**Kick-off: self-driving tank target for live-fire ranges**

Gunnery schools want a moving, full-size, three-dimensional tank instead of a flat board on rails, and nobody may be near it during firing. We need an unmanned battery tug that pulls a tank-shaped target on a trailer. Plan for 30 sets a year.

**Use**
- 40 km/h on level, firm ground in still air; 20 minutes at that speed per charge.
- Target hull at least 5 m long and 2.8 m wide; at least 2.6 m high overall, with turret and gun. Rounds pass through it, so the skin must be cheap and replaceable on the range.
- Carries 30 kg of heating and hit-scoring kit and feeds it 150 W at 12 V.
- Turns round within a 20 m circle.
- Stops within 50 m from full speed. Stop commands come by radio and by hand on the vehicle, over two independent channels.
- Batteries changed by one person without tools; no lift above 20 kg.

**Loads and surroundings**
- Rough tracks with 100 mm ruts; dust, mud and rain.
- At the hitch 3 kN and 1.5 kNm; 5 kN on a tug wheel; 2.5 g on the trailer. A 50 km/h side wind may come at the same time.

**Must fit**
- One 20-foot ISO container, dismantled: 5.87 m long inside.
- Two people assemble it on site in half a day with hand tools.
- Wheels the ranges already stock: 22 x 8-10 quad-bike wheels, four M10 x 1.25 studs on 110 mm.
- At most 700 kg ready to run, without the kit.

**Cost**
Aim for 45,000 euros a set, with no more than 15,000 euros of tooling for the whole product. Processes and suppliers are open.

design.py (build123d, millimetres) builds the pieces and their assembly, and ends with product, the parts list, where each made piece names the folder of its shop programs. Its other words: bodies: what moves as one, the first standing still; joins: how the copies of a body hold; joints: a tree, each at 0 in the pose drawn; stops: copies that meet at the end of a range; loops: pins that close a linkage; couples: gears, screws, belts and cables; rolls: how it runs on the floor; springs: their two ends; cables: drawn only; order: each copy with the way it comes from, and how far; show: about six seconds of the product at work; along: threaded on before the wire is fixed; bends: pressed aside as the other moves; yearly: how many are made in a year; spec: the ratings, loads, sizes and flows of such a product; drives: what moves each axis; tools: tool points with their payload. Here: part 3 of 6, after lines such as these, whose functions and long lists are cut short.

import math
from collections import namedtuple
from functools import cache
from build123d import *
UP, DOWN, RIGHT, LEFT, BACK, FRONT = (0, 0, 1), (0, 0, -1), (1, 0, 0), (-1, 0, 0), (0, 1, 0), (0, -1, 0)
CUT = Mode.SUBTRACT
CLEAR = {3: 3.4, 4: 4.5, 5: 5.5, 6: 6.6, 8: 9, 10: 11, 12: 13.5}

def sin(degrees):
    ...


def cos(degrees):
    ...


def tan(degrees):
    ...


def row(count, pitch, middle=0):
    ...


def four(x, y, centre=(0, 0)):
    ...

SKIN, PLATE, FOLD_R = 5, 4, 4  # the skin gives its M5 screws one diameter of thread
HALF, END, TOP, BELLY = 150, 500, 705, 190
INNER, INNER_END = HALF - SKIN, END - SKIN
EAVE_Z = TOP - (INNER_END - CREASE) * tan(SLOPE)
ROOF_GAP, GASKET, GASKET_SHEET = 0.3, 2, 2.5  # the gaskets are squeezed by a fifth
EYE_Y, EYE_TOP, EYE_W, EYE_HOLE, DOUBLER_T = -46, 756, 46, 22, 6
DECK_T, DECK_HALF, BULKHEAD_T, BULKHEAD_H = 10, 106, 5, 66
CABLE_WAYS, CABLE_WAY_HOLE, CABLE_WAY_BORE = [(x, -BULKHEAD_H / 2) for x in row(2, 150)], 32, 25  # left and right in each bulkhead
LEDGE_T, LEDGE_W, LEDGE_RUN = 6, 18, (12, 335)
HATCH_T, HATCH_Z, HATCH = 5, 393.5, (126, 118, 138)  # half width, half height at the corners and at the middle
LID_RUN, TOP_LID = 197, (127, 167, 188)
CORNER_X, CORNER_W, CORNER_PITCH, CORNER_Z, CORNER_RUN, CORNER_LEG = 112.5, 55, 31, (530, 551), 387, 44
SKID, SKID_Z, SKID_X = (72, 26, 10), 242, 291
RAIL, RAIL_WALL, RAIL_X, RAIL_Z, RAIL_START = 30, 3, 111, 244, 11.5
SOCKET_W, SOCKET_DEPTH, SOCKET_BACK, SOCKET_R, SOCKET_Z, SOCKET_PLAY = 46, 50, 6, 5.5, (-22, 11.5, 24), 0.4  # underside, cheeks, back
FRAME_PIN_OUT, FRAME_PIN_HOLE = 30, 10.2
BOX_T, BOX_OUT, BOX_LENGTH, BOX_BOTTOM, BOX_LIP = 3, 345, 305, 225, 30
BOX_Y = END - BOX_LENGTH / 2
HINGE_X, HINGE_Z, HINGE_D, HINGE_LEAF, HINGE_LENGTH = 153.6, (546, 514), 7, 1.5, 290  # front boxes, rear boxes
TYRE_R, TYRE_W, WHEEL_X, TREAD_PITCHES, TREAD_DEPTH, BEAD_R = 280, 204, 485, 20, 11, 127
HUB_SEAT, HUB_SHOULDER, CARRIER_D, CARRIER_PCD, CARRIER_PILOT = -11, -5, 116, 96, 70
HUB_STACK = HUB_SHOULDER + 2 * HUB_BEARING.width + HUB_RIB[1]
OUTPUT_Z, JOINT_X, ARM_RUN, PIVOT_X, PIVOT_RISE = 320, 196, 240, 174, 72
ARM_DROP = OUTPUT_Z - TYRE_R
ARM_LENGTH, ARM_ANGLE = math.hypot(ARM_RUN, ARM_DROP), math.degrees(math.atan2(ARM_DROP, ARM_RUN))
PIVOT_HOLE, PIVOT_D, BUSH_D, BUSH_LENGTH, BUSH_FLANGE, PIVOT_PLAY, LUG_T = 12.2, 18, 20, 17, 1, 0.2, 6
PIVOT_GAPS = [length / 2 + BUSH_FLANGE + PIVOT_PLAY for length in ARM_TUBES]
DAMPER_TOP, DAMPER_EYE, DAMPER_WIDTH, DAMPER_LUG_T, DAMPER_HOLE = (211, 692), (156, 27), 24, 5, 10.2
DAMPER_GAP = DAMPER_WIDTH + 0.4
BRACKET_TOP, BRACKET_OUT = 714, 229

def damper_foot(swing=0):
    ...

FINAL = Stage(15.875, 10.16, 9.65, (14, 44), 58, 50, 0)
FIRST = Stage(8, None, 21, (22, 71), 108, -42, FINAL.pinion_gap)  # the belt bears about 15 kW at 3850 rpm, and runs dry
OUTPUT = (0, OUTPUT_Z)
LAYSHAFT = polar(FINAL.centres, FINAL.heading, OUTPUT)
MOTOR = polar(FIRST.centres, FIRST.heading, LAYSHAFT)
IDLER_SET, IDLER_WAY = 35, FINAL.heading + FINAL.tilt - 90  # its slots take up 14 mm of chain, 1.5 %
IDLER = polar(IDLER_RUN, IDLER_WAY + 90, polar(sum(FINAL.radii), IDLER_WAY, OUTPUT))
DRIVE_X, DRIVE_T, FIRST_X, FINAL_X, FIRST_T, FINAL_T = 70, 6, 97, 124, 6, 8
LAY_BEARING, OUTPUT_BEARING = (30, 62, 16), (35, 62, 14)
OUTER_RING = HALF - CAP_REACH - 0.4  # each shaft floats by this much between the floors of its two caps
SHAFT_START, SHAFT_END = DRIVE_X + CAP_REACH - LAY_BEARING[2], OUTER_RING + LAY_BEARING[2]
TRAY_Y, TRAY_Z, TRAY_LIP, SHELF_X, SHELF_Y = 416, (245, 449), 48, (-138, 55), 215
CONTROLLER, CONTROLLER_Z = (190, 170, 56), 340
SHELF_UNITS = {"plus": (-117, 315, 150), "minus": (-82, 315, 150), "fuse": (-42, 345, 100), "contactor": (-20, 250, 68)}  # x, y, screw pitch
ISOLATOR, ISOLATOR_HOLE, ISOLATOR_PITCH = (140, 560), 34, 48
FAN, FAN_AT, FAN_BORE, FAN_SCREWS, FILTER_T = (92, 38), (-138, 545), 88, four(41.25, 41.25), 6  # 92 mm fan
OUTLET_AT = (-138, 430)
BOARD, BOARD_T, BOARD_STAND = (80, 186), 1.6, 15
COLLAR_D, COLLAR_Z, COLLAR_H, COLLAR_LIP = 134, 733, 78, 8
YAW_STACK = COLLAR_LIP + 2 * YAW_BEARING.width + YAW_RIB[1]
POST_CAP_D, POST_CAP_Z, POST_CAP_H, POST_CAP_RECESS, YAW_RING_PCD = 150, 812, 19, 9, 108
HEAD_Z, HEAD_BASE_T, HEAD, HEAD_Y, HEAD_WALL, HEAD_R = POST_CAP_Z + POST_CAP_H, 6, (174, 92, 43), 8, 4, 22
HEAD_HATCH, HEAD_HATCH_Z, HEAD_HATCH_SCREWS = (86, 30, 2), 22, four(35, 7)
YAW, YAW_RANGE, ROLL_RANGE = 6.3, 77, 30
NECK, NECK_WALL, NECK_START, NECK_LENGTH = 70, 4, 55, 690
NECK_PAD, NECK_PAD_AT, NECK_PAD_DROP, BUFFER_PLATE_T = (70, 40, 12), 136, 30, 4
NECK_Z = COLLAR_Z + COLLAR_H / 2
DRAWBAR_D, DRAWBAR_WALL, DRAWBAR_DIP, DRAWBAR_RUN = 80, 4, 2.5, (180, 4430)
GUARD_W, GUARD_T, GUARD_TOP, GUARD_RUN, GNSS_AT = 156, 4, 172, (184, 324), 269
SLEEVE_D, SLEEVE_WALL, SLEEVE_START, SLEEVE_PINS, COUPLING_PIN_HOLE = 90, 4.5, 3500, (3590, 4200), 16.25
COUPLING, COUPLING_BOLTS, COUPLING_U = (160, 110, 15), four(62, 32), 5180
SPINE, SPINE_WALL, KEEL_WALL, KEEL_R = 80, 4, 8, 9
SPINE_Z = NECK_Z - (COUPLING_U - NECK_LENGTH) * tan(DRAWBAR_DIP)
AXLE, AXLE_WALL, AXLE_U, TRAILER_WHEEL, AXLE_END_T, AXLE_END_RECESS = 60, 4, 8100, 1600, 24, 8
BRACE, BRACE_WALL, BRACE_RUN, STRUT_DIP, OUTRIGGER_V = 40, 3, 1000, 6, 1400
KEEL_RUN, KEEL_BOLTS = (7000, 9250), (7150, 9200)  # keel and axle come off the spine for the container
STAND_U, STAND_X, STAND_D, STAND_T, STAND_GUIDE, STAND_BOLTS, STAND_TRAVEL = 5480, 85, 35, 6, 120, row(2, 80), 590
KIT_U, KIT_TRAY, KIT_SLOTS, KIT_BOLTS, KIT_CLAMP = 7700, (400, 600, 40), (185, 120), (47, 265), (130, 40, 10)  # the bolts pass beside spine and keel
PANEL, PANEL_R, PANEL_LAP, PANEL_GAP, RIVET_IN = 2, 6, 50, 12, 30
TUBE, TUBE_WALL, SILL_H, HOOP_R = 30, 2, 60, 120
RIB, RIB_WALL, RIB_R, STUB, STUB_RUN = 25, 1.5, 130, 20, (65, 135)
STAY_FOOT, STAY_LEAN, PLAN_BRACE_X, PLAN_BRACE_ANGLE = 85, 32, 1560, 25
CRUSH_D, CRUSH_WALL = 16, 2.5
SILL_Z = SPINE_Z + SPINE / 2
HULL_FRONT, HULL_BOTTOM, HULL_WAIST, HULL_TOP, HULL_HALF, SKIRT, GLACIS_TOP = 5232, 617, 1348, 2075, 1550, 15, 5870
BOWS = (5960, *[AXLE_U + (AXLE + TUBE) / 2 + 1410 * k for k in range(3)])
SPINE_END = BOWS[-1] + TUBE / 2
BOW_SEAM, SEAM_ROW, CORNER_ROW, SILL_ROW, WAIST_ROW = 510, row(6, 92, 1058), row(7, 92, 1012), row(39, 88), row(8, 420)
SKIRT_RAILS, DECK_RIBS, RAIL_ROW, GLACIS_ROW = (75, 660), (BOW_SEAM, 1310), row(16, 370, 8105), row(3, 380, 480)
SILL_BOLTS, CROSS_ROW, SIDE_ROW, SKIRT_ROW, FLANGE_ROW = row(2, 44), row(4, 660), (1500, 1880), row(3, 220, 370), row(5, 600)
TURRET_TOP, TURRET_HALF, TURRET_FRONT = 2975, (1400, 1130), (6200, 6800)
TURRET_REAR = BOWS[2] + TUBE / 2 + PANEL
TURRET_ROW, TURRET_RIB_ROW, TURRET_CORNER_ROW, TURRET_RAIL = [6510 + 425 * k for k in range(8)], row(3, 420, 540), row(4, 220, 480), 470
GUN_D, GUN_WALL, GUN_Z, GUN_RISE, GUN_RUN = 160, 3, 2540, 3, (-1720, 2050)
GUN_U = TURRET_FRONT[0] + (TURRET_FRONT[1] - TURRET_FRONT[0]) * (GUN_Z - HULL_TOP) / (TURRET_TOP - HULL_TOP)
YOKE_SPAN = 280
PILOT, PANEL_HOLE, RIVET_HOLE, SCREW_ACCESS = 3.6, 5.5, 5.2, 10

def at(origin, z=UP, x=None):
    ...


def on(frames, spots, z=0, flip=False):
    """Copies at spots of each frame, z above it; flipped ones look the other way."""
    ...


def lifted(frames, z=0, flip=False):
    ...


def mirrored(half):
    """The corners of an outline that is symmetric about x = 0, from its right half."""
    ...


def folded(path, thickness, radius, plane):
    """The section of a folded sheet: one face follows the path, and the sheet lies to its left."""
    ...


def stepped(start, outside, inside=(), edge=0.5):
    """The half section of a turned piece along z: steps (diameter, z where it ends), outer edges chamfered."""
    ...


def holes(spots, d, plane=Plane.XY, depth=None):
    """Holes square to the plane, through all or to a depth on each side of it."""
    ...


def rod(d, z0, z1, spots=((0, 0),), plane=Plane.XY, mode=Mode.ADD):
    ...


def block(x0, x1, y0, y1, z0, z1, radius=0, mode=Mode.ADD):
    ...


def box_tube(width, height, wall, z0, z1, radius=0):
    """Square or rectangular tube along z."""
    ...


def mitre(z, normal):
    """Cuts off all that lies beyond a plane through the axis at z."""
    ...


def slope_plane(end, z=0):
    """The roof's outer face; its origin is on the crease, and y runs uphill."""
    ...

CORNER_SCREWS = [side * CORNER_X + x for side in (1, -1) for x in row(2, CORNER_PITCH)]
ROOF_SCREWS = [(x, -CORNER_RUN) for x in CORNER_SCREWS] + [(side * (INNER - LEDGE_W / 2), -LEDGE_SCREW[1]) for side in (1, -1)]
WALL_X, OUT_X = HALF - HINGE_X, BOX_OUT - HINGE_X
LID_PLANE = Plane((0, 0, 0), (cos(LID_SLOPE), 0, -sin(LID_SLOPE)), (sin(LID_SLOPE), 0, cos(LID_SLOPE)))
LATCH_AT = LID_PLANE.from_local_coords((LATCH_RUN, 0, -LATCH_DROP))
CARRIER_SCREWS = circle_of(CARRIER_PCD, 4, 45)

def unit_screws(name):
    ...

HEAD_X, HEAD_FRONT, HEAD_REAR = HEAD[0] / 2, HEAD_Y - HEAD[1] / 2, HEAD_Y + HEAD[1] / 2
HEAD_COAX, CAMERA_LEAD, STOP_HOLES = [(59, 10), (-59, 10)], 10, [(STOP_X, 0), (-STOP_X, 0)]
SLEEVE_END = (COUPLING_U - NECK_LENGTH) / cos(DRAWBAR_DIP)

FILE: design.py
def make_coupling_sleeve():
    with BuildPart() as sleeve:
        revolve(stepped(SLEEVE_START, [(SLEEVE_D, SLEEVE_END + 10)], [(SLEEVE_D - 2 * SLEEVE_WALL, SLEEVE_END + 10)], 0))
        mitre(SLEEVE_END, (0, sin(DRAWBAR_DIP), cos(DRAWBAR_DIP)))
        holes([(0, z) for z in SLEEVE_PINS], COUPLING_PIN_HOLE, Plane.YZ)
    return sleeve.part


def make_coupling_plate():
    width, height, thickness = COUPLING
    with BuildPart() as plate:
        block(-width / 2, width / 2, -height / 2, height / 2, 0, thickness, 12)
        holes(COUPLING_BOLTS, CLEAR[12])
        Hole(15)
    return plate.part


# ================================================================ trailer
SPINE_START, FRONT_FRAME = COUPLING_U + 2 * COUPLING[2], HULL_FRONT + TUBE / 2
SILL_STATIONS = [(x, u) for u in (FRONT_FRAME, *BOWS) for x in SILL_BOLTS]
KEEL_STATIONS, AXLE_STATIONS = ([(x, u) for u in run for x in SILL_BOLTS] for run in (KEEL_BOLTS, BOWS[1:2]))
STAND_STATIONS = [(0, STAND_U + u) for u in STAND_BOLTS]
SPINE_STATIONS = SILL_STATIONS + KEEL_STATIONS + STAND_STATIONS
KEEL_Z, SILL_MIDDLE, SILL_TOP = SPINE_Z - SPINE, SILL_Z + SILL_H / 2, SILL_Z + SILL_H
BRACE_POST_H, OUTRIGGER_H = KEEL_Z - SPINE / 2 - TYRE_R + AXLE / 2, SILL_TOP - TYRE_R - AXLE / 2
AXLE_HALF = TRAILER_WHEEL + HUB_SEAT - AXLE_END_T
BRACE_LENGTH, STRUT_LENGTH = BRACE_RUN / cos(45), (OUTRIGGER_V - (AXLE + SPINE) / 2) / cos(STRUT_DIP)


def square_tube(side, wall, z0, z1):
    with BuildPart() as tube:
        box_tube(side, side, wall, z0, z1)
    return tube.part


def slanted_tube(side, wall, length, lean):
    """Square tube along z between two parallel faces, from whose normal it leans toward +x."""
    box_tube(side, side, wall, -side, length + side)
    mitre(0, (sin(lean), 0, -cos(lean)))
    mitre(length, (-sin(lean), 0, cos(lean)))


def make_trailer_spine():
    with BuildPart() as spine:
        box_tube(SPINE, SPINE, SPINE_WALL, 0, SPINE_END - SPINE_START)
        holes([(x, u - SPINE_START) for x, u in SPINE_STATIONS], CRUSH_D, Plane.XZ)
    return spine.part


def make_keel():
    """It doubles the spine over the axle, and its sides take the thrust of the struts."""
    with BuildPart() as keel:
        box_tube(SPINE, SPINE, KEEL_WALL, 0, KEEL_RUN[1] - KEEL_RUN[0], KEEL_R)
        holes([(x, u - KEEL_RUN[0]) for x, u in KEEL_STATIONS + AXLE_STATIONS], CRUSH_D, Plane.XZ)
    return keel.part


def make_trailer_axle():
    return square_tube(AXLE, AXLE_WALL, -AXLE_HALF, AXLE_HALF)


def make_axle_strut():
    """Two of them carry the keel out to the wheels, with the axle as their tie."""
    with BuildPart() as strut:
        slanted_tube(AXLE, AXLE_WALL, STRUT_LENGTH, STRUT_DIP)
    return strut.part


def make_brace_post():
    return square_tube(AXLE, AXLE_WALL, 0, BRACE_POST_H)


def make_axle_brace():
    with BuildPart() as brace:
        box_tube(BRACE, BRACE, BRACE_WALL, -BRACE, BRACE_LENGTH + BRACE)
        mitre(0, (-1, 0, -1))
        mitre(BRACE_LENGTH, (-1, 0, 1))
    return brace.part


def make_outrigger():
    with BuildPart() as post:
        box_tube(AXLE, AXLE, AXLE_WALL, 0, OUTRIGGER_H)
        holes([(0, OUTRIGGER_H - SILL_H / 2)], CRUSH_D, Plane.XZ)
    return post.part


def crush_tube(length):
    """It keeps a bolt from flattening the section that it passes through; in the aluminium frames its ends are welded and dressed flush."""
    with BuildPart() as tube:
        rod(CRUSH_D, 0, length)
        Hole(CRUSH_D / 2 - CRUSH_WALL)
    return tube.part


def make_spine_crush_tube():
    return crush_tube(SPINE)


def make_outrigger_crush_tube():
    return crush_tube(AXLE)


def make_sill_crush_tube():
    return crush_tube(SILL_H)


def make_cross_crush_tube():
    return crush_tube(TUBE)


def make_barrel_crush_tube():
    return crush_tube(GUN_D)


def make_axle_end():
    with BuildPart() as end:
        revolve(stepped(HUB_SEAT - AXLE_END_T, [(CARRIER_D, HUB_SEAT)], [(0, HUB_SEAT - AXLE_END_RECESS), (CARRIER_PILOT, HUB_SEAT)]))
        holes(CARRIER_SCREWS, CLEAR[10])
    return end.part


STAND_LOW, STAND_CLAMP_Z, STAND_BOSS = STAND_TRAVEL + STAND_T - SILL_Z, 40, STAND_X + 35


def make_stand_bracket():
    """Origin on top of the spine."""
    with BuildPart() as bracket:
        block(-25, STAND_X + 30, -60, 60, 0, STAND_T, 10)
        rod(STAND_D + 10, STAND_LOW, STAND_LOW + STAND_GUIDE, [(STAND_X, 0)])
        rod(24, STAND_X, STAND_BOSS, [(0, STAND_CLAMP_Z)], Plane.YZ)
        rod(12, STAND_X, STAND_BOSS, [(0, STAND_CLAMP_Z)], Plane.YZ, CUT)
        holes([(STAND_X, 0)], STAND_D + 0.4)
        holes([(0, u) for u in STAND_BOLTS], CLEAR[10])
    return bracket.part


def make_stand_screw():
    """Its tip, on z = 0, clamps the leg; its handle is reached from under the skirt."""
    with BuildPart() as screw:
        rod(12, 0, 55)
        rod(8, -30, 30, [(0, 47)], Plane.XZ)
    return screw.part


def make_stand_leg():
    """Drawn raised, its sole on z = 0. Let down, it bears the uncoupled trailer's nose at the drawbar's height."""
    top = STAND_T + STAND_GUIDE + STAND_TRAVEL
    with BuildPart() as leg:
        revolve(stepped(0, [(80, STAND_T), (STAND_D, top), (STAND_D + 10, top + 4)], [(0, STAND_T), (STAND_D - 4, top + 4)]))
    return leg.part


def make_kit_tray():
    """It carries the heating and hit-scoring kit between its clamps; lashing straps go through the slots."""
    width, length, lip = KIT_TRAY
    with BuildPart() as tray:
        extrude(folded([(-length / 2, lip), (-length / 2, 0), (length / 2, 0), (length / 2, lip)], PLATE, FOLD_R, Plane.YZ), width / 2, RIGHT, both=True)
        holes(four(*KIT_BOLTS), CLEAR[10])
        with BuildSketch(), Locations(*four(*KIT_SLOTS)):
            SlotOverall(32, 6, rotation=90)
        extrude(amount=PLATE, mode=CUT)
    return tray.part


def make_kit_clamp():
    """One bar of each pair lies on the tray, the other under the keel."""
    width, depth, thickness = KIT_CLAMP
    with BuildPart() as bar:
        block(-width / 2, width / 2, -depth / 2, depth / 2, 0, thickness, 5)
        holes([(x, 0) for x in row(2, 2 * KIT_BOLTS[0])], CLEAR[10])
    return bar.part


# ================================================================ target: places are the trailer's, x across, y back, z up
GLACIS_FOOT, SIDE_JOINT, STRAP_W, STRIP_W, GLACIS_END = HULL_FRONT - 2 * PANEL, BOWS[1] - TUBE / 2 - 2, 80, 50, TURRET_FRONT[0] - 2
TURRET_H, SKIRT_LENGTH = TURRET_TOP - HULL_TOP, (HULL_WAIST - HULL_BOTTOM) / cos(SKIRT)
GLACIS_SLOPE = math.degrees(math.atan2(HULL_TOP - HULL_WAIST, GLACIS_TOP - GLACIS_FOOT))
TURRET_SLOPE = math.degrees(math.atan2(TURRET_H, TURRET_FRONT[1] - TURRET_FRONT[0]))
CHEEK_LEAN = math.degrees(math.atan2(TURRET_HALF[0] - TURRET_HALF[1], TURRET_H))
RIB_INSET, RIB_SEAT, BOW_INSET = PANEL + RIB / 2, PANEL + RIB - RIB_WALL, PANEL + RIB + TUBE / 2
BOW_TOP, TURRET_RIB_X, GUN_POST_X = HULL_TOP - PANEL - RIB, BOW_SEAM - RIB, (GUN_D + TUBE) / 2
DECK_EDGE, ROOF_EDGE, DOWN_SKIRT = DECK_RIBS[1] - STRIP_W / 2, TURRET_RIB_X - 20, (sin(SKIRT), 0, -cos(SKIRT))

# the panels' outsides; along the sides x runs back, and y runs up everywhere but on deck and roof
SKIRT_FACE = Plane((HULL_HALF, 0, HULL_WAIST), BACK, (cos(SKIRT), 0, sin(SKIRT)))
SIDE_FACE = Plane((HULL_HALF, 0, 0), BACK, RIGHT)
BOW_FACE = Plane((0, HULL_FRONT - PANEL, 0), RIGHT, FRONT)
GLACIS_FACE = Plane((0, GLACIS_FOOT, HULL_WAIST), RIGHT, (0, -sin(GLACIS_SLOPE), cos(GLACIS_SLOPE)))
STERN_FACE = Plane((0, SPINE_END + PANEL, 0), LEFT, BACK)
DECK_FACE, ROOF_FACE = Plane.XY.offset(HULL_TOP), Plane.XY.offset(TURRET_TOP)
TURRET_FACE = Plane((0, TURRET_FRONT[0], HULL_TOP), RIGHT, (0, -sin(TURRET_SLOPE), cos(TURRET_SLOPE)))
CHEEK_FACE = Plane((TURRET_HALF[0], 0, HULL_TOP), BACK, (cos(CHEEK_LEAN), 0, sin(CHEEK_LEAN)))
BUSTLE_FACE = Plane((0, TURRET_REAR, HULL_TOP), LEFT, BACK)


def skirt_x(z, inset=0):
    """The half width at a height, so far in from the skirt's outside."""
    return HULL_HALF + (HULL_WAIST - z) * tan(SKIRT) - inset / cos(SKIRT)


def cheek_x(z, inset=0):
    return TURRET_HALF[0] - (z - HULL_TOP) * tan(CHEEK_LEAN) - inset / cos(CHEEK_LEAN)


def turret_u(z, inset=0):
    return TURRET_FRONT[0] + (z - HULL_TOP) / tan(TURRET_SLOPE) + inset / sin(TURRET_SLOPE)


def inside(face, spot, inset):
    return face.from_local_coords((*spot, -inset))


def fixings(face, xs, ys, lift=0):
    """Screws or rivets in rows and columns on a face."""
    return on([face.location], [(x, y) for x in xs for y in ys], lift)


def paired(frames):
    """Frames on the right side, then their mirror images on the left."""
    def other(vector):
        return (-vector.X, vector.Y, vector.Z)

    return frames + [at(other(frame.position), other(frame.z_axis.direction), other(frame.x_axis.direction)) for frame in frames]


def leaning(x, u, z, lean):
    """A post on the right side that leans outward, and the same turned half round on the left."""
    return [Pos(0, u, z) * Rot(0, 0, turn) * Pos(x, 0) * Rot(0, lean, 0) for turn in (0, 180)]


def brace_x(u):
    return PLAN_BRACE_X - (u - FRONT_FRAME) * tan(PLAN_BRACE_ANGLE)


GUN_RODS = [-BOW_INSET / sin(TURRET_SLOPE + GUN_RISE), (GUN_U - BOWS[1]) / cos(GUN_RISE)]  # along the barrel
GUN_AT = at((0, GUN_U, GUN_Z), (0, -cos(GUN_RISE), sin(GUN_RISE)))
GUN_PINS = [(GUN_AT * Pos(0, 0, run)).position for run in GUN_RODS]
YOKE_BARS = row(2, YOKE_SPAN, TURRET_FACE.to_local_coords(GUN_PINS[0]).Y)
SILL_ROW_Z, WAIST_ROW_Z, BEAM_Z = SILL_Z + 16, HULL_WAIST - TUBE / 2, TURRET_TOP - BOW_INSET
STAY_ROW = [(STAY_FOOT + (z - SILL_TOP) * tan(STAY_LEAN), z) for z in (1100, 1600)]

FRAME_SCREWS = {
    "braces": paired([Pos(brace_x(u), u, SILL_TOP + TUBE) for u in (FRONT_FRAME, *BOWS[:2])]),
    "turret": paired([at((TURRET_RIB_X - RIB / 2, turret_u(HULL_TOP - RIB_INSET, RIB_INSET), HULL_TOP - RIB_INSET), LEFT)]),
}

PANEL_SCREWS = {
    # these sit inside a rail or rib, on the wall that it lies on
    "rails": paired(fixings(SKIRT_FACE, (FRONT_FRAME, *BOWS), [-down for down in SKIRT_RAILS], -RIB_SEAT)),
    "ribs": paired(fixings(DECK_FACE, DECK_RIBS, BOWS, -RIB_SEAT)),
    "yoke": paired(fixings(TURRET_FACE, [TURRET_RIB_X], YOKE_BARS, -RIB_SEAT)),
    "turret ribs": paired(fixings(ROOF_FACE, [TURRET_RIB_X], BOWS[1:3], -RIB_SEAT)),
    "turret rails": paired(fixings(CHEEK_FACE, BOWS[1:3], [TURRET_RAIL], -RIB_SEAT)),
    # and these hold the panels
    "skirts": paired(fixings(SKIRT_FACE, RAIL_ROW, [-down for down in SKIRT_RAILS])),
    "shoulders": paired(fixings(DECK_FACE, DECK_RIBS[1:], [u for u in RAIL_ROW if u > GLACIS_TOP], PANEL)),
    "deck": paired(fixings(DECK_FACE, DECK_RIBS[:1], [u for u in RAIL_ROW if GLACIS_TOP < u < GLACIS_END or u > TURRET_REAR])),
    "sill": fixings(BOW_FACE, [x for x in SILL_ROW if x], [SILL_ROW_Z]),
    "seams": paired(fixings(BOW_FACE, row(2, 35, BOW_SEAM), SEAM_ROW)),
    "corners": paired(on([BOW_FACE.location], [(skirt_x(z, BOW_INSET), z) for z in CORNER_ROW])),
    "waist": fixings(BOW_FACE, WAIST_ROW, [WAIST_ROW_Z], PANEL),
    "glacis": paired(fixings(GLACIS_FACE, DECK_RIBS, GLACIS_ROW)),
    "cheeks": paired(fixings(CHEEK_FACE, TURRET_ROW[1:], [TURRET_RAIL])),
    "roof": paired(fixings(ROOF_FACE, [TURRET_RIB_X], TURRET_ROW[1:], PANEL)),
    "turret front": paired(fixings(TURRET_FACE, [TURRET_RIB_X], TURRET_RIB_ROW)),
    "turret rear": fixings(BUSTLE_FACE, CROSS_ROW, [BEAM_Z - HULL_TOP]) + paired(on([BUSTLE_FACE.location], [(-cheek_x(HULL_TOP + up, BOW_INSET), up) for up in row(2, 400, 400)])),
    "stern": fixings(STERN_FACE, CROSS_ROW, (SILL_ROW_Z, HULL_TOP - BOW_INSET)) + paired(on([STERN_FACE.location], [(-x, z) for x, z in [*STAY_ROW, (HULL_HALF - BOW_INSET, 1700), (skirt_x(1000, BOW_INSET), 1000)]])),
}


def side_rivets(columns, skirt, wall=SIDE_ROW):
    return paired(fixings(SKIRT_FACE, columns, [-down for down in skirt], PANEL) + fixings(SIDE_FACE, columns, wall, PANEL))


def turret_rivets(corner, foot, top):
    """Round an end wall's flanges; corner gives the place along the hull at a height."""
    sides = on([CHEEK_FACE.location], [(corner(HULL_TOP + up * cos(CHEEK_LEAN)), up) for up in TURRET_CORNER_ROW], PANEL)
    return paired(sides + fixings(ROOF_FACE, row(2, 380, 830), [top], 2 * PANEL)) + fixings(DECK_FACE, FLANGE_ROW, [foot], PANEL)


HULL_RIVETS = {
    "straps": side_rivets(row(2, 44, SIDE_JOINT), row(2, 260, 370)),
    "wings": side_rivets([HULL_FRONT + RIVET_IN], SKIRT_ROW, ()),
    "glacis": paired([at(inside(GLACIS_FACE, (HULL_HALF + PANEL, up), RIVET_IN), RIGHT) for up in row(3, 400, 500)]),
    "stern": side_rivets([SPINE_END - RIVET_IN], SKIRT_ROW) + fixings(DECK_FACE, FLANGE_ROW, [SPINE_END - RIVET_IN], PANEL),
}
TURRET_RIVETS = {
    "feet": paired(fixings(DECK_FACE, [TURRET_HALF[0] + RIVET_IN], TURRET_ROW, 2 * PANEL)),
    "front": turret_rivets(lambda z: turret_u(z, RIVET_IN), TURRET_FRONT[0] - PANEL_LAP / 2, TURRET_FRONT[1] + RIVET_IN),
    "rear": turret_rivets(lambda z: TURRET_REAR - RIVET_IN, TURRET_REAR + PANEL_LAP / 2, TURRET_REAR - RIVET_IN),
}


def screws(*rows):
    return [frame for name in rows for frame in PANEL_SCREWS[name]]


def pierce(place, frames, d, depth=8):
    """Holes for the fixings at the frames, in the piece that stands at the place."""
    with Locations(*[place.inverse() * frame for frame in frames]):
        Hole(d / 2, depth)


def crossings(place, frames):
    """A screw passes through a rail's outer wall, and holds its inner wall to the frame."""
    pierce(place, frames, PANEL_HOLE, 3)
    pierce(place, lifted(frames, RIB - 2 * RIB_WALL), SCREW_ACCESS, 3)


def bent_tube(corners, radius, side, wall):
    """Square tube that is bent in one plane."""
    start, second, third = map(Vector, corners[:3])
    with BuildLine() as path:
        FilletPolyline(*corners, radius=radius)
    with BuildSketch(Plane(start, (second - start).cross(third - second), second - start)) as section:
        RectangleRounded(side, side, 1.5 * wall)
        RectangleRounded(side - 2 * wall, side - 2 * wall, 0.5 * wall, mode=CUT)
    sweep(section.sketch, path.line)


# ---------------------------------------------------------------- the target's frames
BOW_PATH = [(x, 0, z) for x, z in mirrored([(skirt_x(SILL_Z - 5, BOW_INSET), SILL_Z - 5), (HULL_HALF - BOW_INSET, HULL_WAIST - BOW_INSET * tan(SKIRT / 2)), (HULL_HALF - BOW_INSET, HULL_TOP - BOW_INSET)])]
SILL_HALF, FRONT_SILL_HALF, WAIST_HALF, BEAM_HALF, YOKE_HALF = skirt_x(SILL_MIDDLE, BOW_INSET + TUBE / 2), 1725, 1535, 1120, TURRET_RIB_X + 20
STAY_LENGTH, LEG_LENGTH = (BOW_TOP - TUBE - SILL_TOP) / cos(STAY_LEAN), (BEAM_Z - TUBE / 2 - BOW_TOP) / cos(CHEEK_LEAN)
FRONT_STUD_H, GUN_POST_H = HULL_WAIST - TUBE - SILL_TOP, GUN_PINS[1].Z + 40 - BOW_TOP
PLAN_BRACE_LENGTH = (BOWS[1] - FRONT_FRAME + TUBE - 2) / cos(PLAN_BRACE_ANGLE)
STUB_INSET = PANEL + RIB_WALL + STUB / 2
STUB_FOOT = STUB_INSET / tan(GLACIS_SLOPE)
RAIL_RUN, TURRET_RAIL_RUN = (HULL_FRONT + 2, SPINE_END - 2), (TURRET_ROW[1] - 40, TURRET_REAR - PANEL - 2)
DECK_RIB_PATH = [tuple(inside(GLACIS_FACE, (0, STUB_RUN[0]), RIB_INSET) - Vector(0, GLACIS_TOP, HULL_TOP)), (0, RIB_INSET * tan(GLACIS_SLOPE / 2), -RIB_INSET), (0, RAIL_RUN[1] - GLACIS_TOP, -RIB_INSET)]
TURRET_RIB_PATH = [(0, turret_u(z, RIB_INSET) - TURRET_FRONT[1], z - TURRET_TOP) for z in (BOW_TOP - 10, TURRET_TOP - RIB_INSET)] + [(0, TURRET_RAIL_RUN[1] - TURRET_FRONT[1], -RIB_INSET)]


def either(xs):
    return [side * x for side in (1, -1) for x in xs]


TARGET = {
    "Bow": [Pos(0, u, 0) for u in BOWS],
    "Sill": [at((0, u, SILL_MIDDLE), RIGHT) for u in BOWS],
    "Stay": [place for u in BOWS for place in leaning(STAY_FOOT, u, SILL_TOP, STAY_LEAN)],
    "Turret leg": [place for u in BOWS[1:3] for place in leaning(-cheek_x(BOW_TOP, BOW_INSET), u, BOW_TOP, CHEEK_LEAN)[::-1]],
    "Turret beam": [at((0, u, BEAM_Z), RIGHT) for u in BOWS[1:3]],
    "Gun post": [Pos(x, BOWS[1], BOW_TOP) for x in either([GUN_POST_X])],
    "Front sill": [at((0, FRONT_FRAME, SILL_MIDDLE), RIGHT)],
    "Front stud": [Pos(x, FRONT_FRAME, SILL_TOP) for x in either([BOW_SEAM])],
    "Corner stud": leaning(-skirt_x(SILL_TOP, BOW_INSET), FRONT_FRAME, SILL_TOP, SKIRT)[::-1],
    "Waist rail": [at((0, FRONT_FRAME, WAIST_ROW_Z), RIGHT)],
    "Rib stub": [at(inside(GLACIS_FACE, (x, STUB_FOOT), STUB_INSET), tuple(GLACIS_FACE.y_dir), tuple(-GLACIS_FACE.z_dir)) for x in either(DECK_RIBS)],
    "Plan brace": paired([at((brace_x(HULL_FRONT + 1), HULL_FRONT + 1, SILL_TOP + TUBE / 2), (-sin(PLAN_BRACE_ANGLE), cos(PLAN_BRACE_ANGLE), 0), (-cos(PLAN_BRACE_ANGLE), -sin(PLAN_BRACE_ANGLE), 0))]),
    "Skirt rail": paired([at(inside(SKIRT_FACE, (RAIL_RUN[0], -down), RIB_INSET), BACK, tuple(SKIRT_FACE.z_dir)) for down in SKIRT_RAILS]),
    "Deck rib": [Pos(x, GLACIS_TOP, HULL_TOP) for x in either(DECK_RIBS)],
    "Turret rib": [Pos(x, TURRET_FRONT[1], TURRET_TOP) for x in either([TURRET_RIB_X])],
    "Turret rail": paired([at(inside(CHEEK_FACE, (TURRET_RAIL_RUN[0], TURRET_RAIL), RIB_INSET), BACK, tuple(CHEEK_FACE.z_dir))]),
    "Yoke bar": [at(inside(TURRET_FACE, (0, up), BOW_INSET), RIGHT, tuple(TURRET_FACE.z_dir)) for up in YOKE_BARS],
    "Yoke post": [at(GUN_PINS[0] + Vector(x, 0, 0), tuple(TURRET_FACE.y_dir)) for x in either([GUN_POST_X])],
    "Bow panel": [Pos(0, HULL_FRONT, 0)],
    "Right bow wing": [Pos(0, HULL_FRONT, 0)],
    "Left bow wing": [Pos(0, HULL_FRONT, 0)],
    "Glacis panel": [Pos(0, HULL_FRONT, HULL_WAIST)],
    **{f"{side} {name} panel": [Pos(0, SIDE_JOINT, 0)] for name in ("side", "rear") for side in ("Right", "Left")},
    "Seam strap": [Pos(0, SIDE_JOINT, 0) * Rot(0, 0, turn) for turn in (0, 180)],
    "Deck strip": [Pos(x, GLACIS_END, HULL_TOP) for x in either(DECK_RIBS[1:])],
    "Rear deck panel": [Pos(0, TURRET_REAR, HULL_TOP)],
    "Stern panel": [Pos(0, SPINE_END, 0)],
    "Turret front": [Pos(0, TURRET_FRONT[0], HULL_TOP)],
    **{name: [Pos(0, TURRET_REAR, HULL_TOP)] for name in ("Turret rear", "Right turret side", "Left turret side")},
    "Turret roof": [Pos(0, TURRET_REAR, TURRET_TOP)],
}


def make_bow():
    """Every bow is drilled for the rails and ribs, and for the stern panel."""
    with BuildPart() as bow:
        bent_tube(BOW_PATH, HOOP_R, TUBE, TUBE_WALL)
        pierce(TARGET["Bow"][-1], screws("rails", "ribs", "stern"), PILOT)
    return bow.part


def make_sill():
    """Along z, y up, x toward the back; every sill is drilled for the outriggers, the plan braces and the stern panel."""
    with BuildPart() as sill:
        box_tube(TUBE, SILL_H, TUBE_WALL, -SILL_HALF - 20, SILL_HALF + 20)
        for end in (1, -1):
            mitre(end * SILL_HALF, (0, sin(SKIRT), end * cos(SKIRT)))
        holes([(0, v) for v in SILL_BOLTS], CRUSH_D, Plane.XZ)
        holes([(0, v) for v in row(2, 2 * OUTRIGGER_V)], CRUSH_D, Plane.YZ)
        for place in TARGET["Sill"][:2]:
            pierce(place, lifted(FRAME_SCREWS["braces"], -TUBE), PILOT)
        pierce(TARGET["Sill"][-1], screws("stern"), PILOT)
    return sill.part


def make_stay():
    """Two of them carry each bow's shoulders down to the spine."""
    with BuildPart() as stay:
        slanted_tube(TUBE, RIB_WALL, STAY_LENGTH, STAY_LEAN)
        pierce(TARGET["Stay"][-1], screws("stern"), PILOT, 2 * TUBE)
    return stay.part


def make_turret_leg():
    with BuildPart() as leg:
        slanted_tube(TUBE, TUBE_WALL, LEG_LENGTH, CHEEK_LEAN)
        pierce(TARGET["Turret leg"][-1], screws("turret rear"), PILOT, 2 * TUBE)
        pierce(TARGET["Turret leg"][-1], screws("turret rails"), PILOT)
    return leg.part


def make_turret_beam():
    with BuildPart() as beam:
        box_tube(TUBE, TUBE, TUBE_WALL, -BEAM_HALF, BEAM_HALF)
        pierce(TARGET["Turret beam"][-1], screws("turret ribs", "turret rear"), PILOT)
    return beam.part


def make_gun_post():
    with BuildPart() as post:
        box_tube(TUBE, TUBE, TUBE_WALL, 0, GUN_POST_H)
        holes([(0, GUN_PINS[1].Z - BOW_TOP)], CRUSH_D, Plane.YZ)
    return post.part


def make_front_sill():
    place, = TARGET["Front sill"]
    with BuildPart() as sill:
        box_tube(TUBE, SILL_H, TUBE_WALL, -FRONT_SILL_HALF, FRONT_SILL_HALF)
        holes([(0, v) for v in SILL_BOLTS], CRUSH_D, Plane.XZ)
        pierce(place, screws("sill") + lifted(FRAME_SCREWS["braces"], -TUBE), PILOT)
    return sill.part


def make_front_stud():
    """It lies behind a seam of the bow."""
    with BuildPart() as stud:
        box_tube(SILL_H, TUBE, TUBE_WALL, 0, FRONT_STUD_H)
        pierce(TARGET["Front stud"][0], screws("seams"), PILOT)
    return stud.part


def make_corner_stud():
    with BuildPart() as stud:
        slanted_tube(TUBE, TUBE_WALL, FRONT_STUD_H / cos(SKIRT), SKIRT)
        pierce(TARGET["Corner stud"][0], screws("corners"), PILOT, 2 * TUBE)
        pierce(TARGET["Corner stud"][0], screws("rails"), PILOT)
    return stud.part


def make_waist_rail():
    with BuildPart() as rail:
        box_tube(TUBE, TUBE, TUBE_WALL, -WAIST_HALF, WAIST_HALF)
        pierce(TARGET["Waist rail"][0], screws("waist"), PILOT)
    return rail.part


def make_rib_stub():
    """A deck rib is pushed over it, and the glacis's lowest screw goes through both."""
    with BuildPart() as stub:
        box_tube(STUB, STUB, RIB_WALL, -STUB, STUB_RUN[1] - STUB_FOOT)
        mitre(0, (cos(GLACIS_SLOPE), 0, -sin(GLACIS_SLOPE)))
        pierce(TARGET["Rib stub"][0], screws("glacis"), PILOT)
    return stub.part


def make_plan_brace():
    """It lies on the first three sills, and takes the head wind from the bow's corner back to the axle."""
    with BuildPart() as brace:
        slanted_tube(TUBE, RIB_WALL, PLAN_BRACE_LENGTH, PLAN_BRACE_ANGLE)
        pierce(TARGET["Plan brace"][0], FRAME_SCREWS["braces"], PANEL_HOLE, 2 * TUBE)
    return brace.part


def panel_rail(name, run, crossing, panels):
    with BuildPart() as rail:
        box_tube(RIB, RIB, RIB_WALL, 0, run[1] - run[0])
        crossings(TARGET[name][0], screws(crossing))
        pierce(TARGET[name][0], screws(panels), PILOT)
    return rail.part


def make_skirt_rail():
    return panel_rail("Skirt rail", RAIL_RUN, "rails", "skirts")


def make_turret_rail():
    return panel_rail("Turret rail", TURRET_RAIL_RUN, "turret rails", "cheeks")


def make_deck_rib():
    """It runs from the waist rail up the glacis and along the deck; inner and outer ribs are drilled alike."""
    inner, outer = TARGET["Deck rib"][:2]
    with BuildPart() as rib:
        bent_tube(DECK_RIB_PATH, RIB_R, RIB, RIB_WALL)
        crossings(outer, screws("ribs"))
        pierce(outer, screws("glacis", "shoulders"), PILOT)
        pierce(inner, FRAME_SCREWS["turret"], PILOT, 3 * RIB)
    return rib.part


def make_turret_rib():
    """Its foot is screwed to the side of a deck rib; it runs up the turret's front and along its roof."""
    place = TARGET["Turret rib"][0]
    with BuildPart() as rib:
        bent_tube(TURRET_RIB_PATH, RIB_R, RIB, RIB_WALL)
        crossings(place, screws("turret ribs", "yoke"))
        pierce(place, screws("turret front", "roof"), PILOT)
        pierce(place, FRAME_SCREWS["turret"], PANEL_HOLE, 2 * RIB)
    return rib.part


def make_yoke_bar():
    """Two bars and two posts make the yoke, which holds the gun's front rod behind the turret's face."""
    with BuildPart() as bar:
        box_tube(TUBE, TUBE, TUBE_WALL, -YOKE_HALF, YOKE_HALF)
        pierce(TARGET["Yoke bar"][0], screws("yoke"), PILOT)
    return bar.part


def make_yoke_post():
    with BuildPart() as post:
        box_tube(TUBE, TUBE, TUBE_WALL, (TUBE - YOKE_SPAN) / 2, (YOKE_SPAN - TUBE) / 2)
        holes([(0, 0)], CRUSH_D, Plane.YZ)
    return post.part


# ---------------------------------------------------------------- the target's panels and gun
def flange(way, first=10, last=10, width=PANEL_LAP):
    """It points along way, and stops short of the two ends of its edge."""
    return Vector(way), width, first, last


def panel(name, face, corners, flanges, screwed=(), riveted=()):
    """A panel whose outside runs anticlockwise through corners on a face, with flanges {edge: flange} and holes for its fixings."""
    place, normal = TARGET[name][0], face.z_dir
    points = [face.from_local_coords(corner) - place.position for corner in corners]
    ways = [(b - a).normalized() for a, b in zip(points, points[1:] + points[:1])]
    tips = {k: Vector(way.dot(ways[k].cross(normal)), way.dot(normal)).normalized() * width for k, (way, width, *_) in flanges.items()}
    backs = [(PANEL_R + PANEL * (tips[k].Y < 0)) * tan(tips[k].get_angle(Vector(RIGHT)) / 2) if k in tips else 0 for k in range(len(points))]
    flat = [point + (ways[k] * backs[k - 1] - ways[k - 1] * backs[k]) / ways[k - 1].cross(ways[k]).dot(normal) for k, point in enumerate(points)]
    extrude(Face(Wire.make_polygon(flat)), PANEL, -normal)
    for k, (*_, first, last) in flanges.items():
        start, out = flat[k] + ways[k] * first, ways[k].cross(normal)
        section = folded([(tips[k].X, tips[k].Y), (0, 0), (-backs[k], 0)], PANEL, PANEL_R, Plane(start + out * backs[k], out, -ways[k]))
        extrude(section, (flat[(k + 1) % len(flat)] - start).length - last, ways[k])
    for frames, d in ((screws(*screwed), PANEL_HOLE), (riveted, RIVET_HOLE)):
        if frames:
            pierce(place, frames, d)


def left_hand(piece):
    with BuildPart() as twin:
        add(piece)
        mirror(about=Plane.YZ, mode=Mode.REPLACE)
    return twin.part


BOW_PANEL_TOP, SHOULDER_Z, WAIST_FOLD = HULL_WAIST - 4, HULL_TOP + PANEL, HULL_WAIST + PANEL * tan(SKIRT / 2)
ALL_RIVETS = [frame for rows in (HULL_RIVETS, TURRET_RIVETS) for frames in rows.values() for frame in frames]


def make_bow_panel():
    with BuildPart() as piece:
        panel("Bow panel", BOW_FACE, mirrored([(BOW_SEAM - 1, HULL_BOTTOM), (BOW_SEAM - 1, BOW_PANEL_TOP)]), {}, ("sill", "seams", "waist"))
    return piece.part


@cache
def make_right_bow_wing():
    corners = [(BOW_SEAM + 1, HULL_BOTTOM), *[(skirt_x(z, -PANEL), z) for z in (HULL_BOTTOM, BOW_PANEL_TOP)], (BOW_SEAM + 1, BOW_PANEL_TOP)]
    with BuildPart() as piece:
        panel("Right bow wing", BOW_FACE, corners, {1: flange(BACK)}, ("sill", "seams", "corners", "waist"), HULL_RIVETS["wings"])
    return piece.part


def make_left_bow_wing():
    return left_hand(make_right_bow_wing())


def make_glacis_panel():
    """It laps over the bow and the sides, so that no edge faces the wind."""
    corners = mirrored([(HULL_HALF + PANEL, 0), (HULL_HALF + PANEL, (HULL_TOP - HULL_WAIST) / sin(GLACIS_SLOPE))])
    flanges = {0: flange(BACK, first=PANEL_LAP), 1: flange(BACK, width=GLACIS_END - GLACIS_TOP), 2: flange(BACK, last=PANEL_LAP), 3: flange(DOWN)}
    with BuildPart() as piece:
        panel("Glacis panel", GLACIS_FACE, corners, flanges, ("waist", "glacis", "shoulders", "deck"), HULL_RIVETS["glacis"] + TURRET_RIVETS["front"])
    return piece.part


def side_panel(name, foot, top, end):
    """The skirt and the shoulder are its flanges; the shoulder is notched for the turret's legs."""
    flanges = {0: flange(DOWN_SKIRT, 0, 0, SKIRT_LENGTH), 2: flange(LEFT, 0, 0, HULL_HALF - DECK_EDGE - 5)}
    with BuildPart() as piece:
        panel(name, SIDE_FACE, [(foot, HULL_WAIST), (end, HULL_WAIST), (end, SHOULDER_Z), (top, SHOULDER_Z)], flanges, ("skirts", "shoulders"), ALL_RIVETS)
        for u in BOWS[1:3]:
            block(0, cheek_x(HULL_TOP, RIB - 2), *row(2, TUBE + 4, u - SIDE_JOINT), HULL_TOP, SHOULDER_Z, mode=CUT)
    return piece.part


@cache
def make_right_side_panel():
    nose = GLACIS_FOOT + PANEL_GAP / sin(GLACIS_SLOPE)
    return side_panel("Right side panel", nose, nose + (SHOULDER_Z - HULL_WAIST) / tan(GLACIS_SLOPE), SIDE_JOINT)


def make_left_side_panel():
    return left_hand(make_right_side_panel())


@cache
def make_right_rear_panel():
    return side_panel("Right rear panel", SIDE_JOINT, SIDE_JOINT, SPINE_END + PANEL - PANEL_GAP)


def make_left_rear_panel():
    return left_hand(make_right_rear_panel())


def make_seam_strap():
    near, far = row(2, STRAP_W, SIDE_JOINT)
    corners = [(near, WAIST_FOLD), (far, WAIST_FOLD), (far, HULL_TOP - PANEL_GAP), (near, HULL_TOP - PANEL_GAP)]
    with BuildPart() as piece:
        panel("Seam strap", SIDE_FACE.offset(PANEL), corners, {0: flange(DOWN_SKIRT, 0, 0, SKIRT_LENGTH)}, riveted=HULL_RIVETS["straps"])
    return piece.part


def make_deck_strip():
    """It fills the deck's thickness under the shoulder, along the turret."""
    near, far = row(2, STRIP_W, DECK_RIBS[1])
    with BuildPart() as piece:
        panel("Deck strip", DECK_FACE, [(near, GLACIS_END + 1), (far, GLACIS_END + 1), (far, TURRET_REAR - 1), (near, TURRET_REAR - 1)], {}, ("shoulders",))
    return piece.part


def make_rear_deck_panel():
    corners = mirrored([(DECK_EDGE + STRIP_W, TURRET_REAR), (DECK_EDGE + STRIP_W, SPINE_END + PANEL - PANEL_GAP)])
    with BuildPart() as piece:
        panel("Rear deck panel", DECK_FACE, corners, {}, ("shoulders", "deck"), HULL_RIVETS["stern"] + TURRET_RIVETS["rear"])
    return piece.part


def make_stern_panel():
    corners = mirrored([(skirt_x(HULL_BOTTOM, -PANEL), HULL_BOTTOM), (HULL_HALF + PANEL, WAIST_FOLD), (HULL_HALF + PANEL, SHOULDER_Z)])
    flanges = {k: flange(FRONT) for k in range(5)} | {2: flange(FRONT, *[HULL_HALF - DECK_EDGE] * 2)}
    with BuildPart() as piece:
        panel("Stern panel", STERN_FACE, corners, flanges, ("stern",), HULL_RIVETS["stern"])
    return piece.part


def turret_end(name, face, inward, rivets):
    """Its flanges lie outside the turret's sides, on the roof and on the deck."""
    corners = mirrored([(cheek_x(z, -PANEL), (z - HULL_TOP) / face.y_dir.Z) for z in (SHOULDER_Z, TURRET_TOP + 2 * PANEL)])
    flanges = {0: flange(inward, first=PANEL_LAP), 1: flange(inward), 2: flange(inward, last=PANEL_LAP), 3: flange(-Vector(inward), *[TURRET_HALF[0] - DECK_EDGE] * 2)}
    panel(name, face, corners, flanges, (name.lower(),), TURRET_RIVETS[rivets])


def make_turret_front():
    with BuildPart() as piece:
        turret_end("Turret front", TURRET_FACE, BACK, "front")
        with BuildSketch(Plane((0, GUN_U - TURRET_FRONT[0], GUN_Z - HULL_TOP), RIGHT, TURRET_FACE.z_dir)):
            SlotOverall((GUN_D + 8) / sin(TURRET_SLOPE + GUN_RISE), GUN_D + 1, rotation=90)
        extrude(amount=10, both=True, mode=CUT)
    return piece.part


def make_turret_rear():
    with BuildPart() as piece:
        turret_end("Turret rear", BUSTLE_FACE, FRONT, "rear")
    return piece.part


@cache
def make_right_turret_side():
    """Its upper flange is the roof as far as the turret rib."""
    heights, end = (HULL_TOP + 2 * PANEL, TURRET_TOP + PANEL), TURRET_REAR - PANEL_GAP
    (front_foot, foot), (front_top, top) = ((turret_u(z, PANEL_GAP), (z - HULL_TOP) / cos(CHEEK_LEAN)) for z in heights)
    flanges = {0: flange(RIGHT, 0, 0), 2: flange(LEFT, 0, 0, TURRET_HALF[1] - ROOF_EDGE)}
    with BuildPart() as piece:
        panel("Right turret side", CHEEK_FACE, [(front_foot, foot), (end, foot), (end, top), (front_top, top)], flanges, ("cheeks", "roof"), ALL_RIVETS)
    return piece.part


def make_left_turret_side():
    return left_hand(make_right_turret_side())


def make_turret_roof():
    corners = mirrored([(TURRET_RIB_X + 20, turret_u(TURRET_TOP, PANEL_GAP)), (TURRET_RIB_X + 20, TURRET_REAR - PANEL_GAP)])
    with BuildPart() as piece:
        panel("Turret roof", ROOF_FACE, corners, {}, ("roof",))
    return piece.part


def make_gun_barrel():
    with BuildPart() as barrel:
        revolve(stepped(GUN_RUN[0], [(GUN_D, GUN_RUN[1])], [(GUN_D - 2 * GUN_WALL, GUN_RUN[1])], 0))
        holes([(0, run) for run in GUN_RODS], CRUSH_D, Plane.YZ)
    return barrel.part


def make_fume_extractor():
    with BuildPart() as coupler:
        revolve(stepped(0, [(GUN_D + 14, 220)], [(GUN_D + 0.2, 220)], 1))
    return coupler.part


def make_muzzle_cap():
    with BuildPart() as cap:
        revolve(stepped(-80, [(GUN_D + 20, 5)], [(GUN_D + 0.2, 0), (0, 5)], 1))
    return cap.part


def make_gun_rod():
    with BuildPart() as piece:
        rod(10, -250, 0)
    return piece.part


# ================================================================ where the copies stand
def both(places):
    """The right side's places, then the same turned half round for the left side."""
    return [turn * place for turn in (Location(), Rot(0, 0, 180)) for place in places]


def across(x, spot=(0, 0), angle=0):
    """A frame on the right side whose z looks outward, and whose (x, y) are the tug's (y, z)."""
    return at((x, *spot), RIGHT) * Rot(0, 0, angle)


def lengthwise(x, y, z):
    """A frame whose z looks forward, and whose (x, y) are the tug's (x, z)."""
    return at((x, y, z), FRONT)


ENDS = both([lengthwise(0, -END, 0)])
BULKHEADS = both([lengthwise(0, BULKHEAD_T - DECK_HALF + 2, TOP - SKIN - DECK_T)])
SLOPES = [slope_plane(end).location for end in (-1, 1)]
TOP_LIDS, HATCHES = on(SLOPES, [(0, -LID_RUN)]), on(ENDS, [(0, HATCH_Z)])
SKIDS = on(ENDS[:1], [(x, SKID_Z) for x in (-SKID_X, 0, SKID_X)]) + on(ENDS[1:], [(0, SKID_Z)])
SOCKETS = on(ENDS, [(RAIL_X, RAIL_Z), (-RAIL_X, RAIL_Z)])
FRAME_PINS = [at((side * (RAIL_X + SOCKET_W / 2), -END - FRAME_PIN_OUT, RAIL_Z), (side, 0, 0), UP) for side in (1, -1)]
BOXES = [Rot(0, 0, turn) * Pos(HINGE_X, end * BOX_Y * (-1 if turn else 1), hinge) for end, hinge in zip((-1, 1), HINGE_Z) for turn in (0, 180)]
BOX_LIDS = [box * LID_PLANE.location for box in BOXES]
BOX_WALLS = [box * across(WALL_X) for box in BOXES]
LATCHES = [box * at((LATCH_AT.X, end * BOX_LENGTH / 2, LATCH_AT.Z), (0, end, 0), LID_PLANE.x_dir * -end) for box in BOXES for end in (-1, 1)]

WALLS, DRIVES = both([across(HALF)]), both([across(0)])
LAYSHAFTS = both([across(0, LAYSHAFT, FINAL.pinion_gap)])
OUTPUTS = both([across(0, OUTPUT)])
MOTORS, ROTORS = both([across(DRIVE_X, MOTOR)]), both([across(DRIVE_X, MOTOR, FIRST.pinion_gap)])
INNER_CAPS, OUTER_CAPS = on(DRIVES, [OUTPUT, LAYSHAFT], DRIVE_X, True), on(WALLS, [LAYSHAFT])
OUTPUT_HOUSINGS = on(WALLS, [OUTPUT])
IDLERS = both([across(FINAL_X, IDLER, IDLER_WAY)])
MOTOR_PULLEYS = lifted(ROTORS, FIRST_X - DRIVE_X)
LAY_BEARINGS = lifted(LAYSHAFTS, SHAFT_START) + lifted(LAYSHAFTS, SHAFT_END - LAY_BEARING[2])
OUTPUT_BEARINGS = lifted(OUTPUTS, SHAFT_START) + lifted(OUTPUTS, OUTER_RING)

INNER_PIVOTS = [(PIVOT_X, OUTPUT_Z + rise) for rise in (PIVOT_RISE, -PIVOT_RISE)]
OUTER_PIVOTS = [(x + ARM_RUN, z - ARM_DROP) for x, z in INNER_PIVOTS]
PIVOTS = [both([lengthwise(x, 0, z) for x, z in pivots]) for pivots in (INNER_PIVOTS, OUTER_PIVOTS)]
WISHBONES = both([Pos(x, 0, z) * Rot(0, ARM_ANGLE, 0) for x, z in INNER_PIVOTS])
SHAFT_WAY = (cos(ARM_ANGLE), 0, -sin(ARM_ANGLE))
HALF_SHAFTS = both([at((JOINT_X, 0, OUTPUT_Z), SHAFT_WAY, BACK)])
INNER_JOINTS, OUTER_JOINT = (JOINT_X, 0, OUTPUT_Z), (JOINT_X + ARM_RUN, 0, TYRE_R)
DAMPER_FOOT = damper_foot()
DAMPER_WAY = (Vector(DAMPER_TOP[0], 0, DAMPER_TOP[1]) - Vector(DAMPER_FOOT[0], 0, DAMPER_FOOT[1])).normalized()
DAMPERS = both([at((DAMPER_FOOT[0], 0, DAMPER_FOOT[1]), tuple(DAMPER_WAY), tuple(Vector(BACK).cross(DAMPER_WAY)))])
DAMPER_BOLTS = [lengthwise(side * x, -DAMPER_GAP / 2 - cheek, z) for side in (1, -1) for (x, z), cheek in ((DAMPER_TOP, PLATE), (DAMPER_FOOT, DAMPER_LUG_T))]

TRAILER = Rot(0, 0, -YAW)
HUBS = both([across(WHEEL_X, (0, TYRE_R))]) + [TRAILER * at((side * TRAILER_WHEEL, AXLE_U, TYRE_R), (side, 0, 0), (0, side, 0)) * Rot(0, 0, 45) for side in (1, -1)]
# each pair of taper rollers stands back to back
HUB_BEARINGS = [hub * place for hub in HUBS for place in (Pos(0, 0, HUB_SHOULDER), Pos(0, 0, HUB_STACK) * Rot(180, 0, 0))]
YAW_BEARINGS = [Pos(0, 0, COLLAR_Z + COLLAR_LIP), Pos(0, 0, COLLAR_Z + YAW_STACK) * Rot(180, 0, 0)]

TRAYS = both([Location()])
CONTROLLERS = both([at((0, TRAY_Y + PLATE, CONTROLLER_Z), BACK, LEFT)])


def unit(name, tray=0):
    return TRAYS[tray] * Pos(*SHELF_UNITS[name][:2], TRAY_Z[1]) * Rot(0, 0, 90 * (name == "contactor"))


UNITS = [(name, 0) for name in SHELF_UNITS] + [("plus", 1), ("fuse", 1)]
UNIT_SCREWS = [TRAYS[tray] * Pos(x, y, TRAY_Z[1]) for name, tray in UNITS for x, y in unit_screws(name)]
ISOLATOR_AT = at((-INNER, *ISOLATOR), LEFT)
FAN_WALL, OUTLET_WALL = across(INNER, FAN_AT), both([across(INNER, OUTLET_AT)])[1]

BOARD_AT = lifted(TOP_LIDS[:1], GASKET - BOARD_STAND, True)[0]
RADIO_AT = lifted(TOP_LIDS[1:], GASKET, True)[0]

HEAD_AT = Pos(0, HEAD_Y, HEAD_Z + HEAD_BASE_T)
HEAD_HATCH_AT = lengthwise(0, HEAD_FRONT, HEAD_Z + HEAD_BASE_T + HEAD_HATCH_Z)
STOPS = on([HEAD_AT], STOP_HOLES, HEAD[2])
YAW_RINGS = [TRAILER * Pos(0, 0, COLLAR_Z + COLLAR_H), Pos(0, 0, POST_CAP_Z + POST_CAP_RECESS) * Rot(180, 0, 0)]
BUFFERS = [TRAILER * at((side * NECK / 2, NECK_PAD_AT, NECK_Z - NECK_PAD_DROP), (side, 0, 0)) for side in (1, -1)]
DRAWBAR_WAY = (0, cos(DRAWBAR_DIP), -sin(DRAWBAR_DIP))
DRAWBAR = TRAILER * at((0, NECK_LENGTH, NECK_Z), DRAWBAR_WAY, LEFT)
GUARD_FACE = DRAWBAR * Pos(0, 0, GUARD_RUN[0])


def over_drawbar(y, z, x=0):
    """A frame on the drawbar whose z looks up."""
    return DRAWBAR * at((x, y, z), BACK)


COUPLING_PINS = [DRAWBAR * at((SLEEVE_D / 2, 0, z), RIGHT) for z in SLEEVE_PINS]


def trailer(x, u, z, way=UP, side=None):
    return TRAILER * at((x, u, z), way, side)


COUPLING_AT = trailer(0, COUPLING_U, SPINE_Z, BACK)
GUN = TRAILER * GUN_AT
OUTRIGGERS = row(2, 2 * OUTRIGGER_V)


def aboard(rows):
    return [TRAILER * frame for frames in rows.values() for frame in frames]


PLACES = {
    "Right side plate": [across(INNER)],
    "Left side plate": both([across(INNER)])[1:],
    "Floor": [Pos(0, 0, BELLY)],
    "Drain valve": [at((0, 0, BELLY), DOWN)],
    "Deck": [Pos(0, 0, TOP - SKIN)],
    "Bulkhead": BULKHEADS,
    "Bulkhead grommet": on(BULKHEADS, CABLE_WAYS, BULKHEAD_T),
    "Deck gusset": both([lengthwise(INNER, y, TOP - SKIN - DECK_T) for y in row(2, DAMPER_GAP + PLATE)]),
    "Ear doubler": [at((side * HALF, EYE_Y, EYE_TOP - EYE_HOLE), (side, 0, 0), (0, side, 0)) for side in (1, -1)],
    "Roof ledge": on(SLOPES, [(x, 0) for x in row(2, 2 * INNER - LEDGE_W)], -SKIN),
    "Pivot bracket": both([lengthwise(HALF, y, OUTPUT_Z) for y in row(2, 2 * PIVOT_GAPS[0] + LUG_T)]),
    "Damper cheek": both([lengthwise(DAMPER_TOP[0], y, DAMPER_TOP[1]) for y in row(2, DAMPER_GAP + PLATE)]),
    "Damper bridge": both([Pos(0, 0, BRACKET_TOP)]),
    "Roof": [Pos(0, 0, TOP)],
    "Roof screw": on(SLOPES, ROOF_SCREWS),
    "End plate": both([Pos(0, -END, 0)]),
    "Corner bracket": both([Pos(x, -INNER_END, EAVE_Z) for x in (CORNER_X, -CORNER_X)]),
    "Corner screw": on(ENDS, [(x, z) for x in CORNER_SCREWS for z in CORNER_Z]),
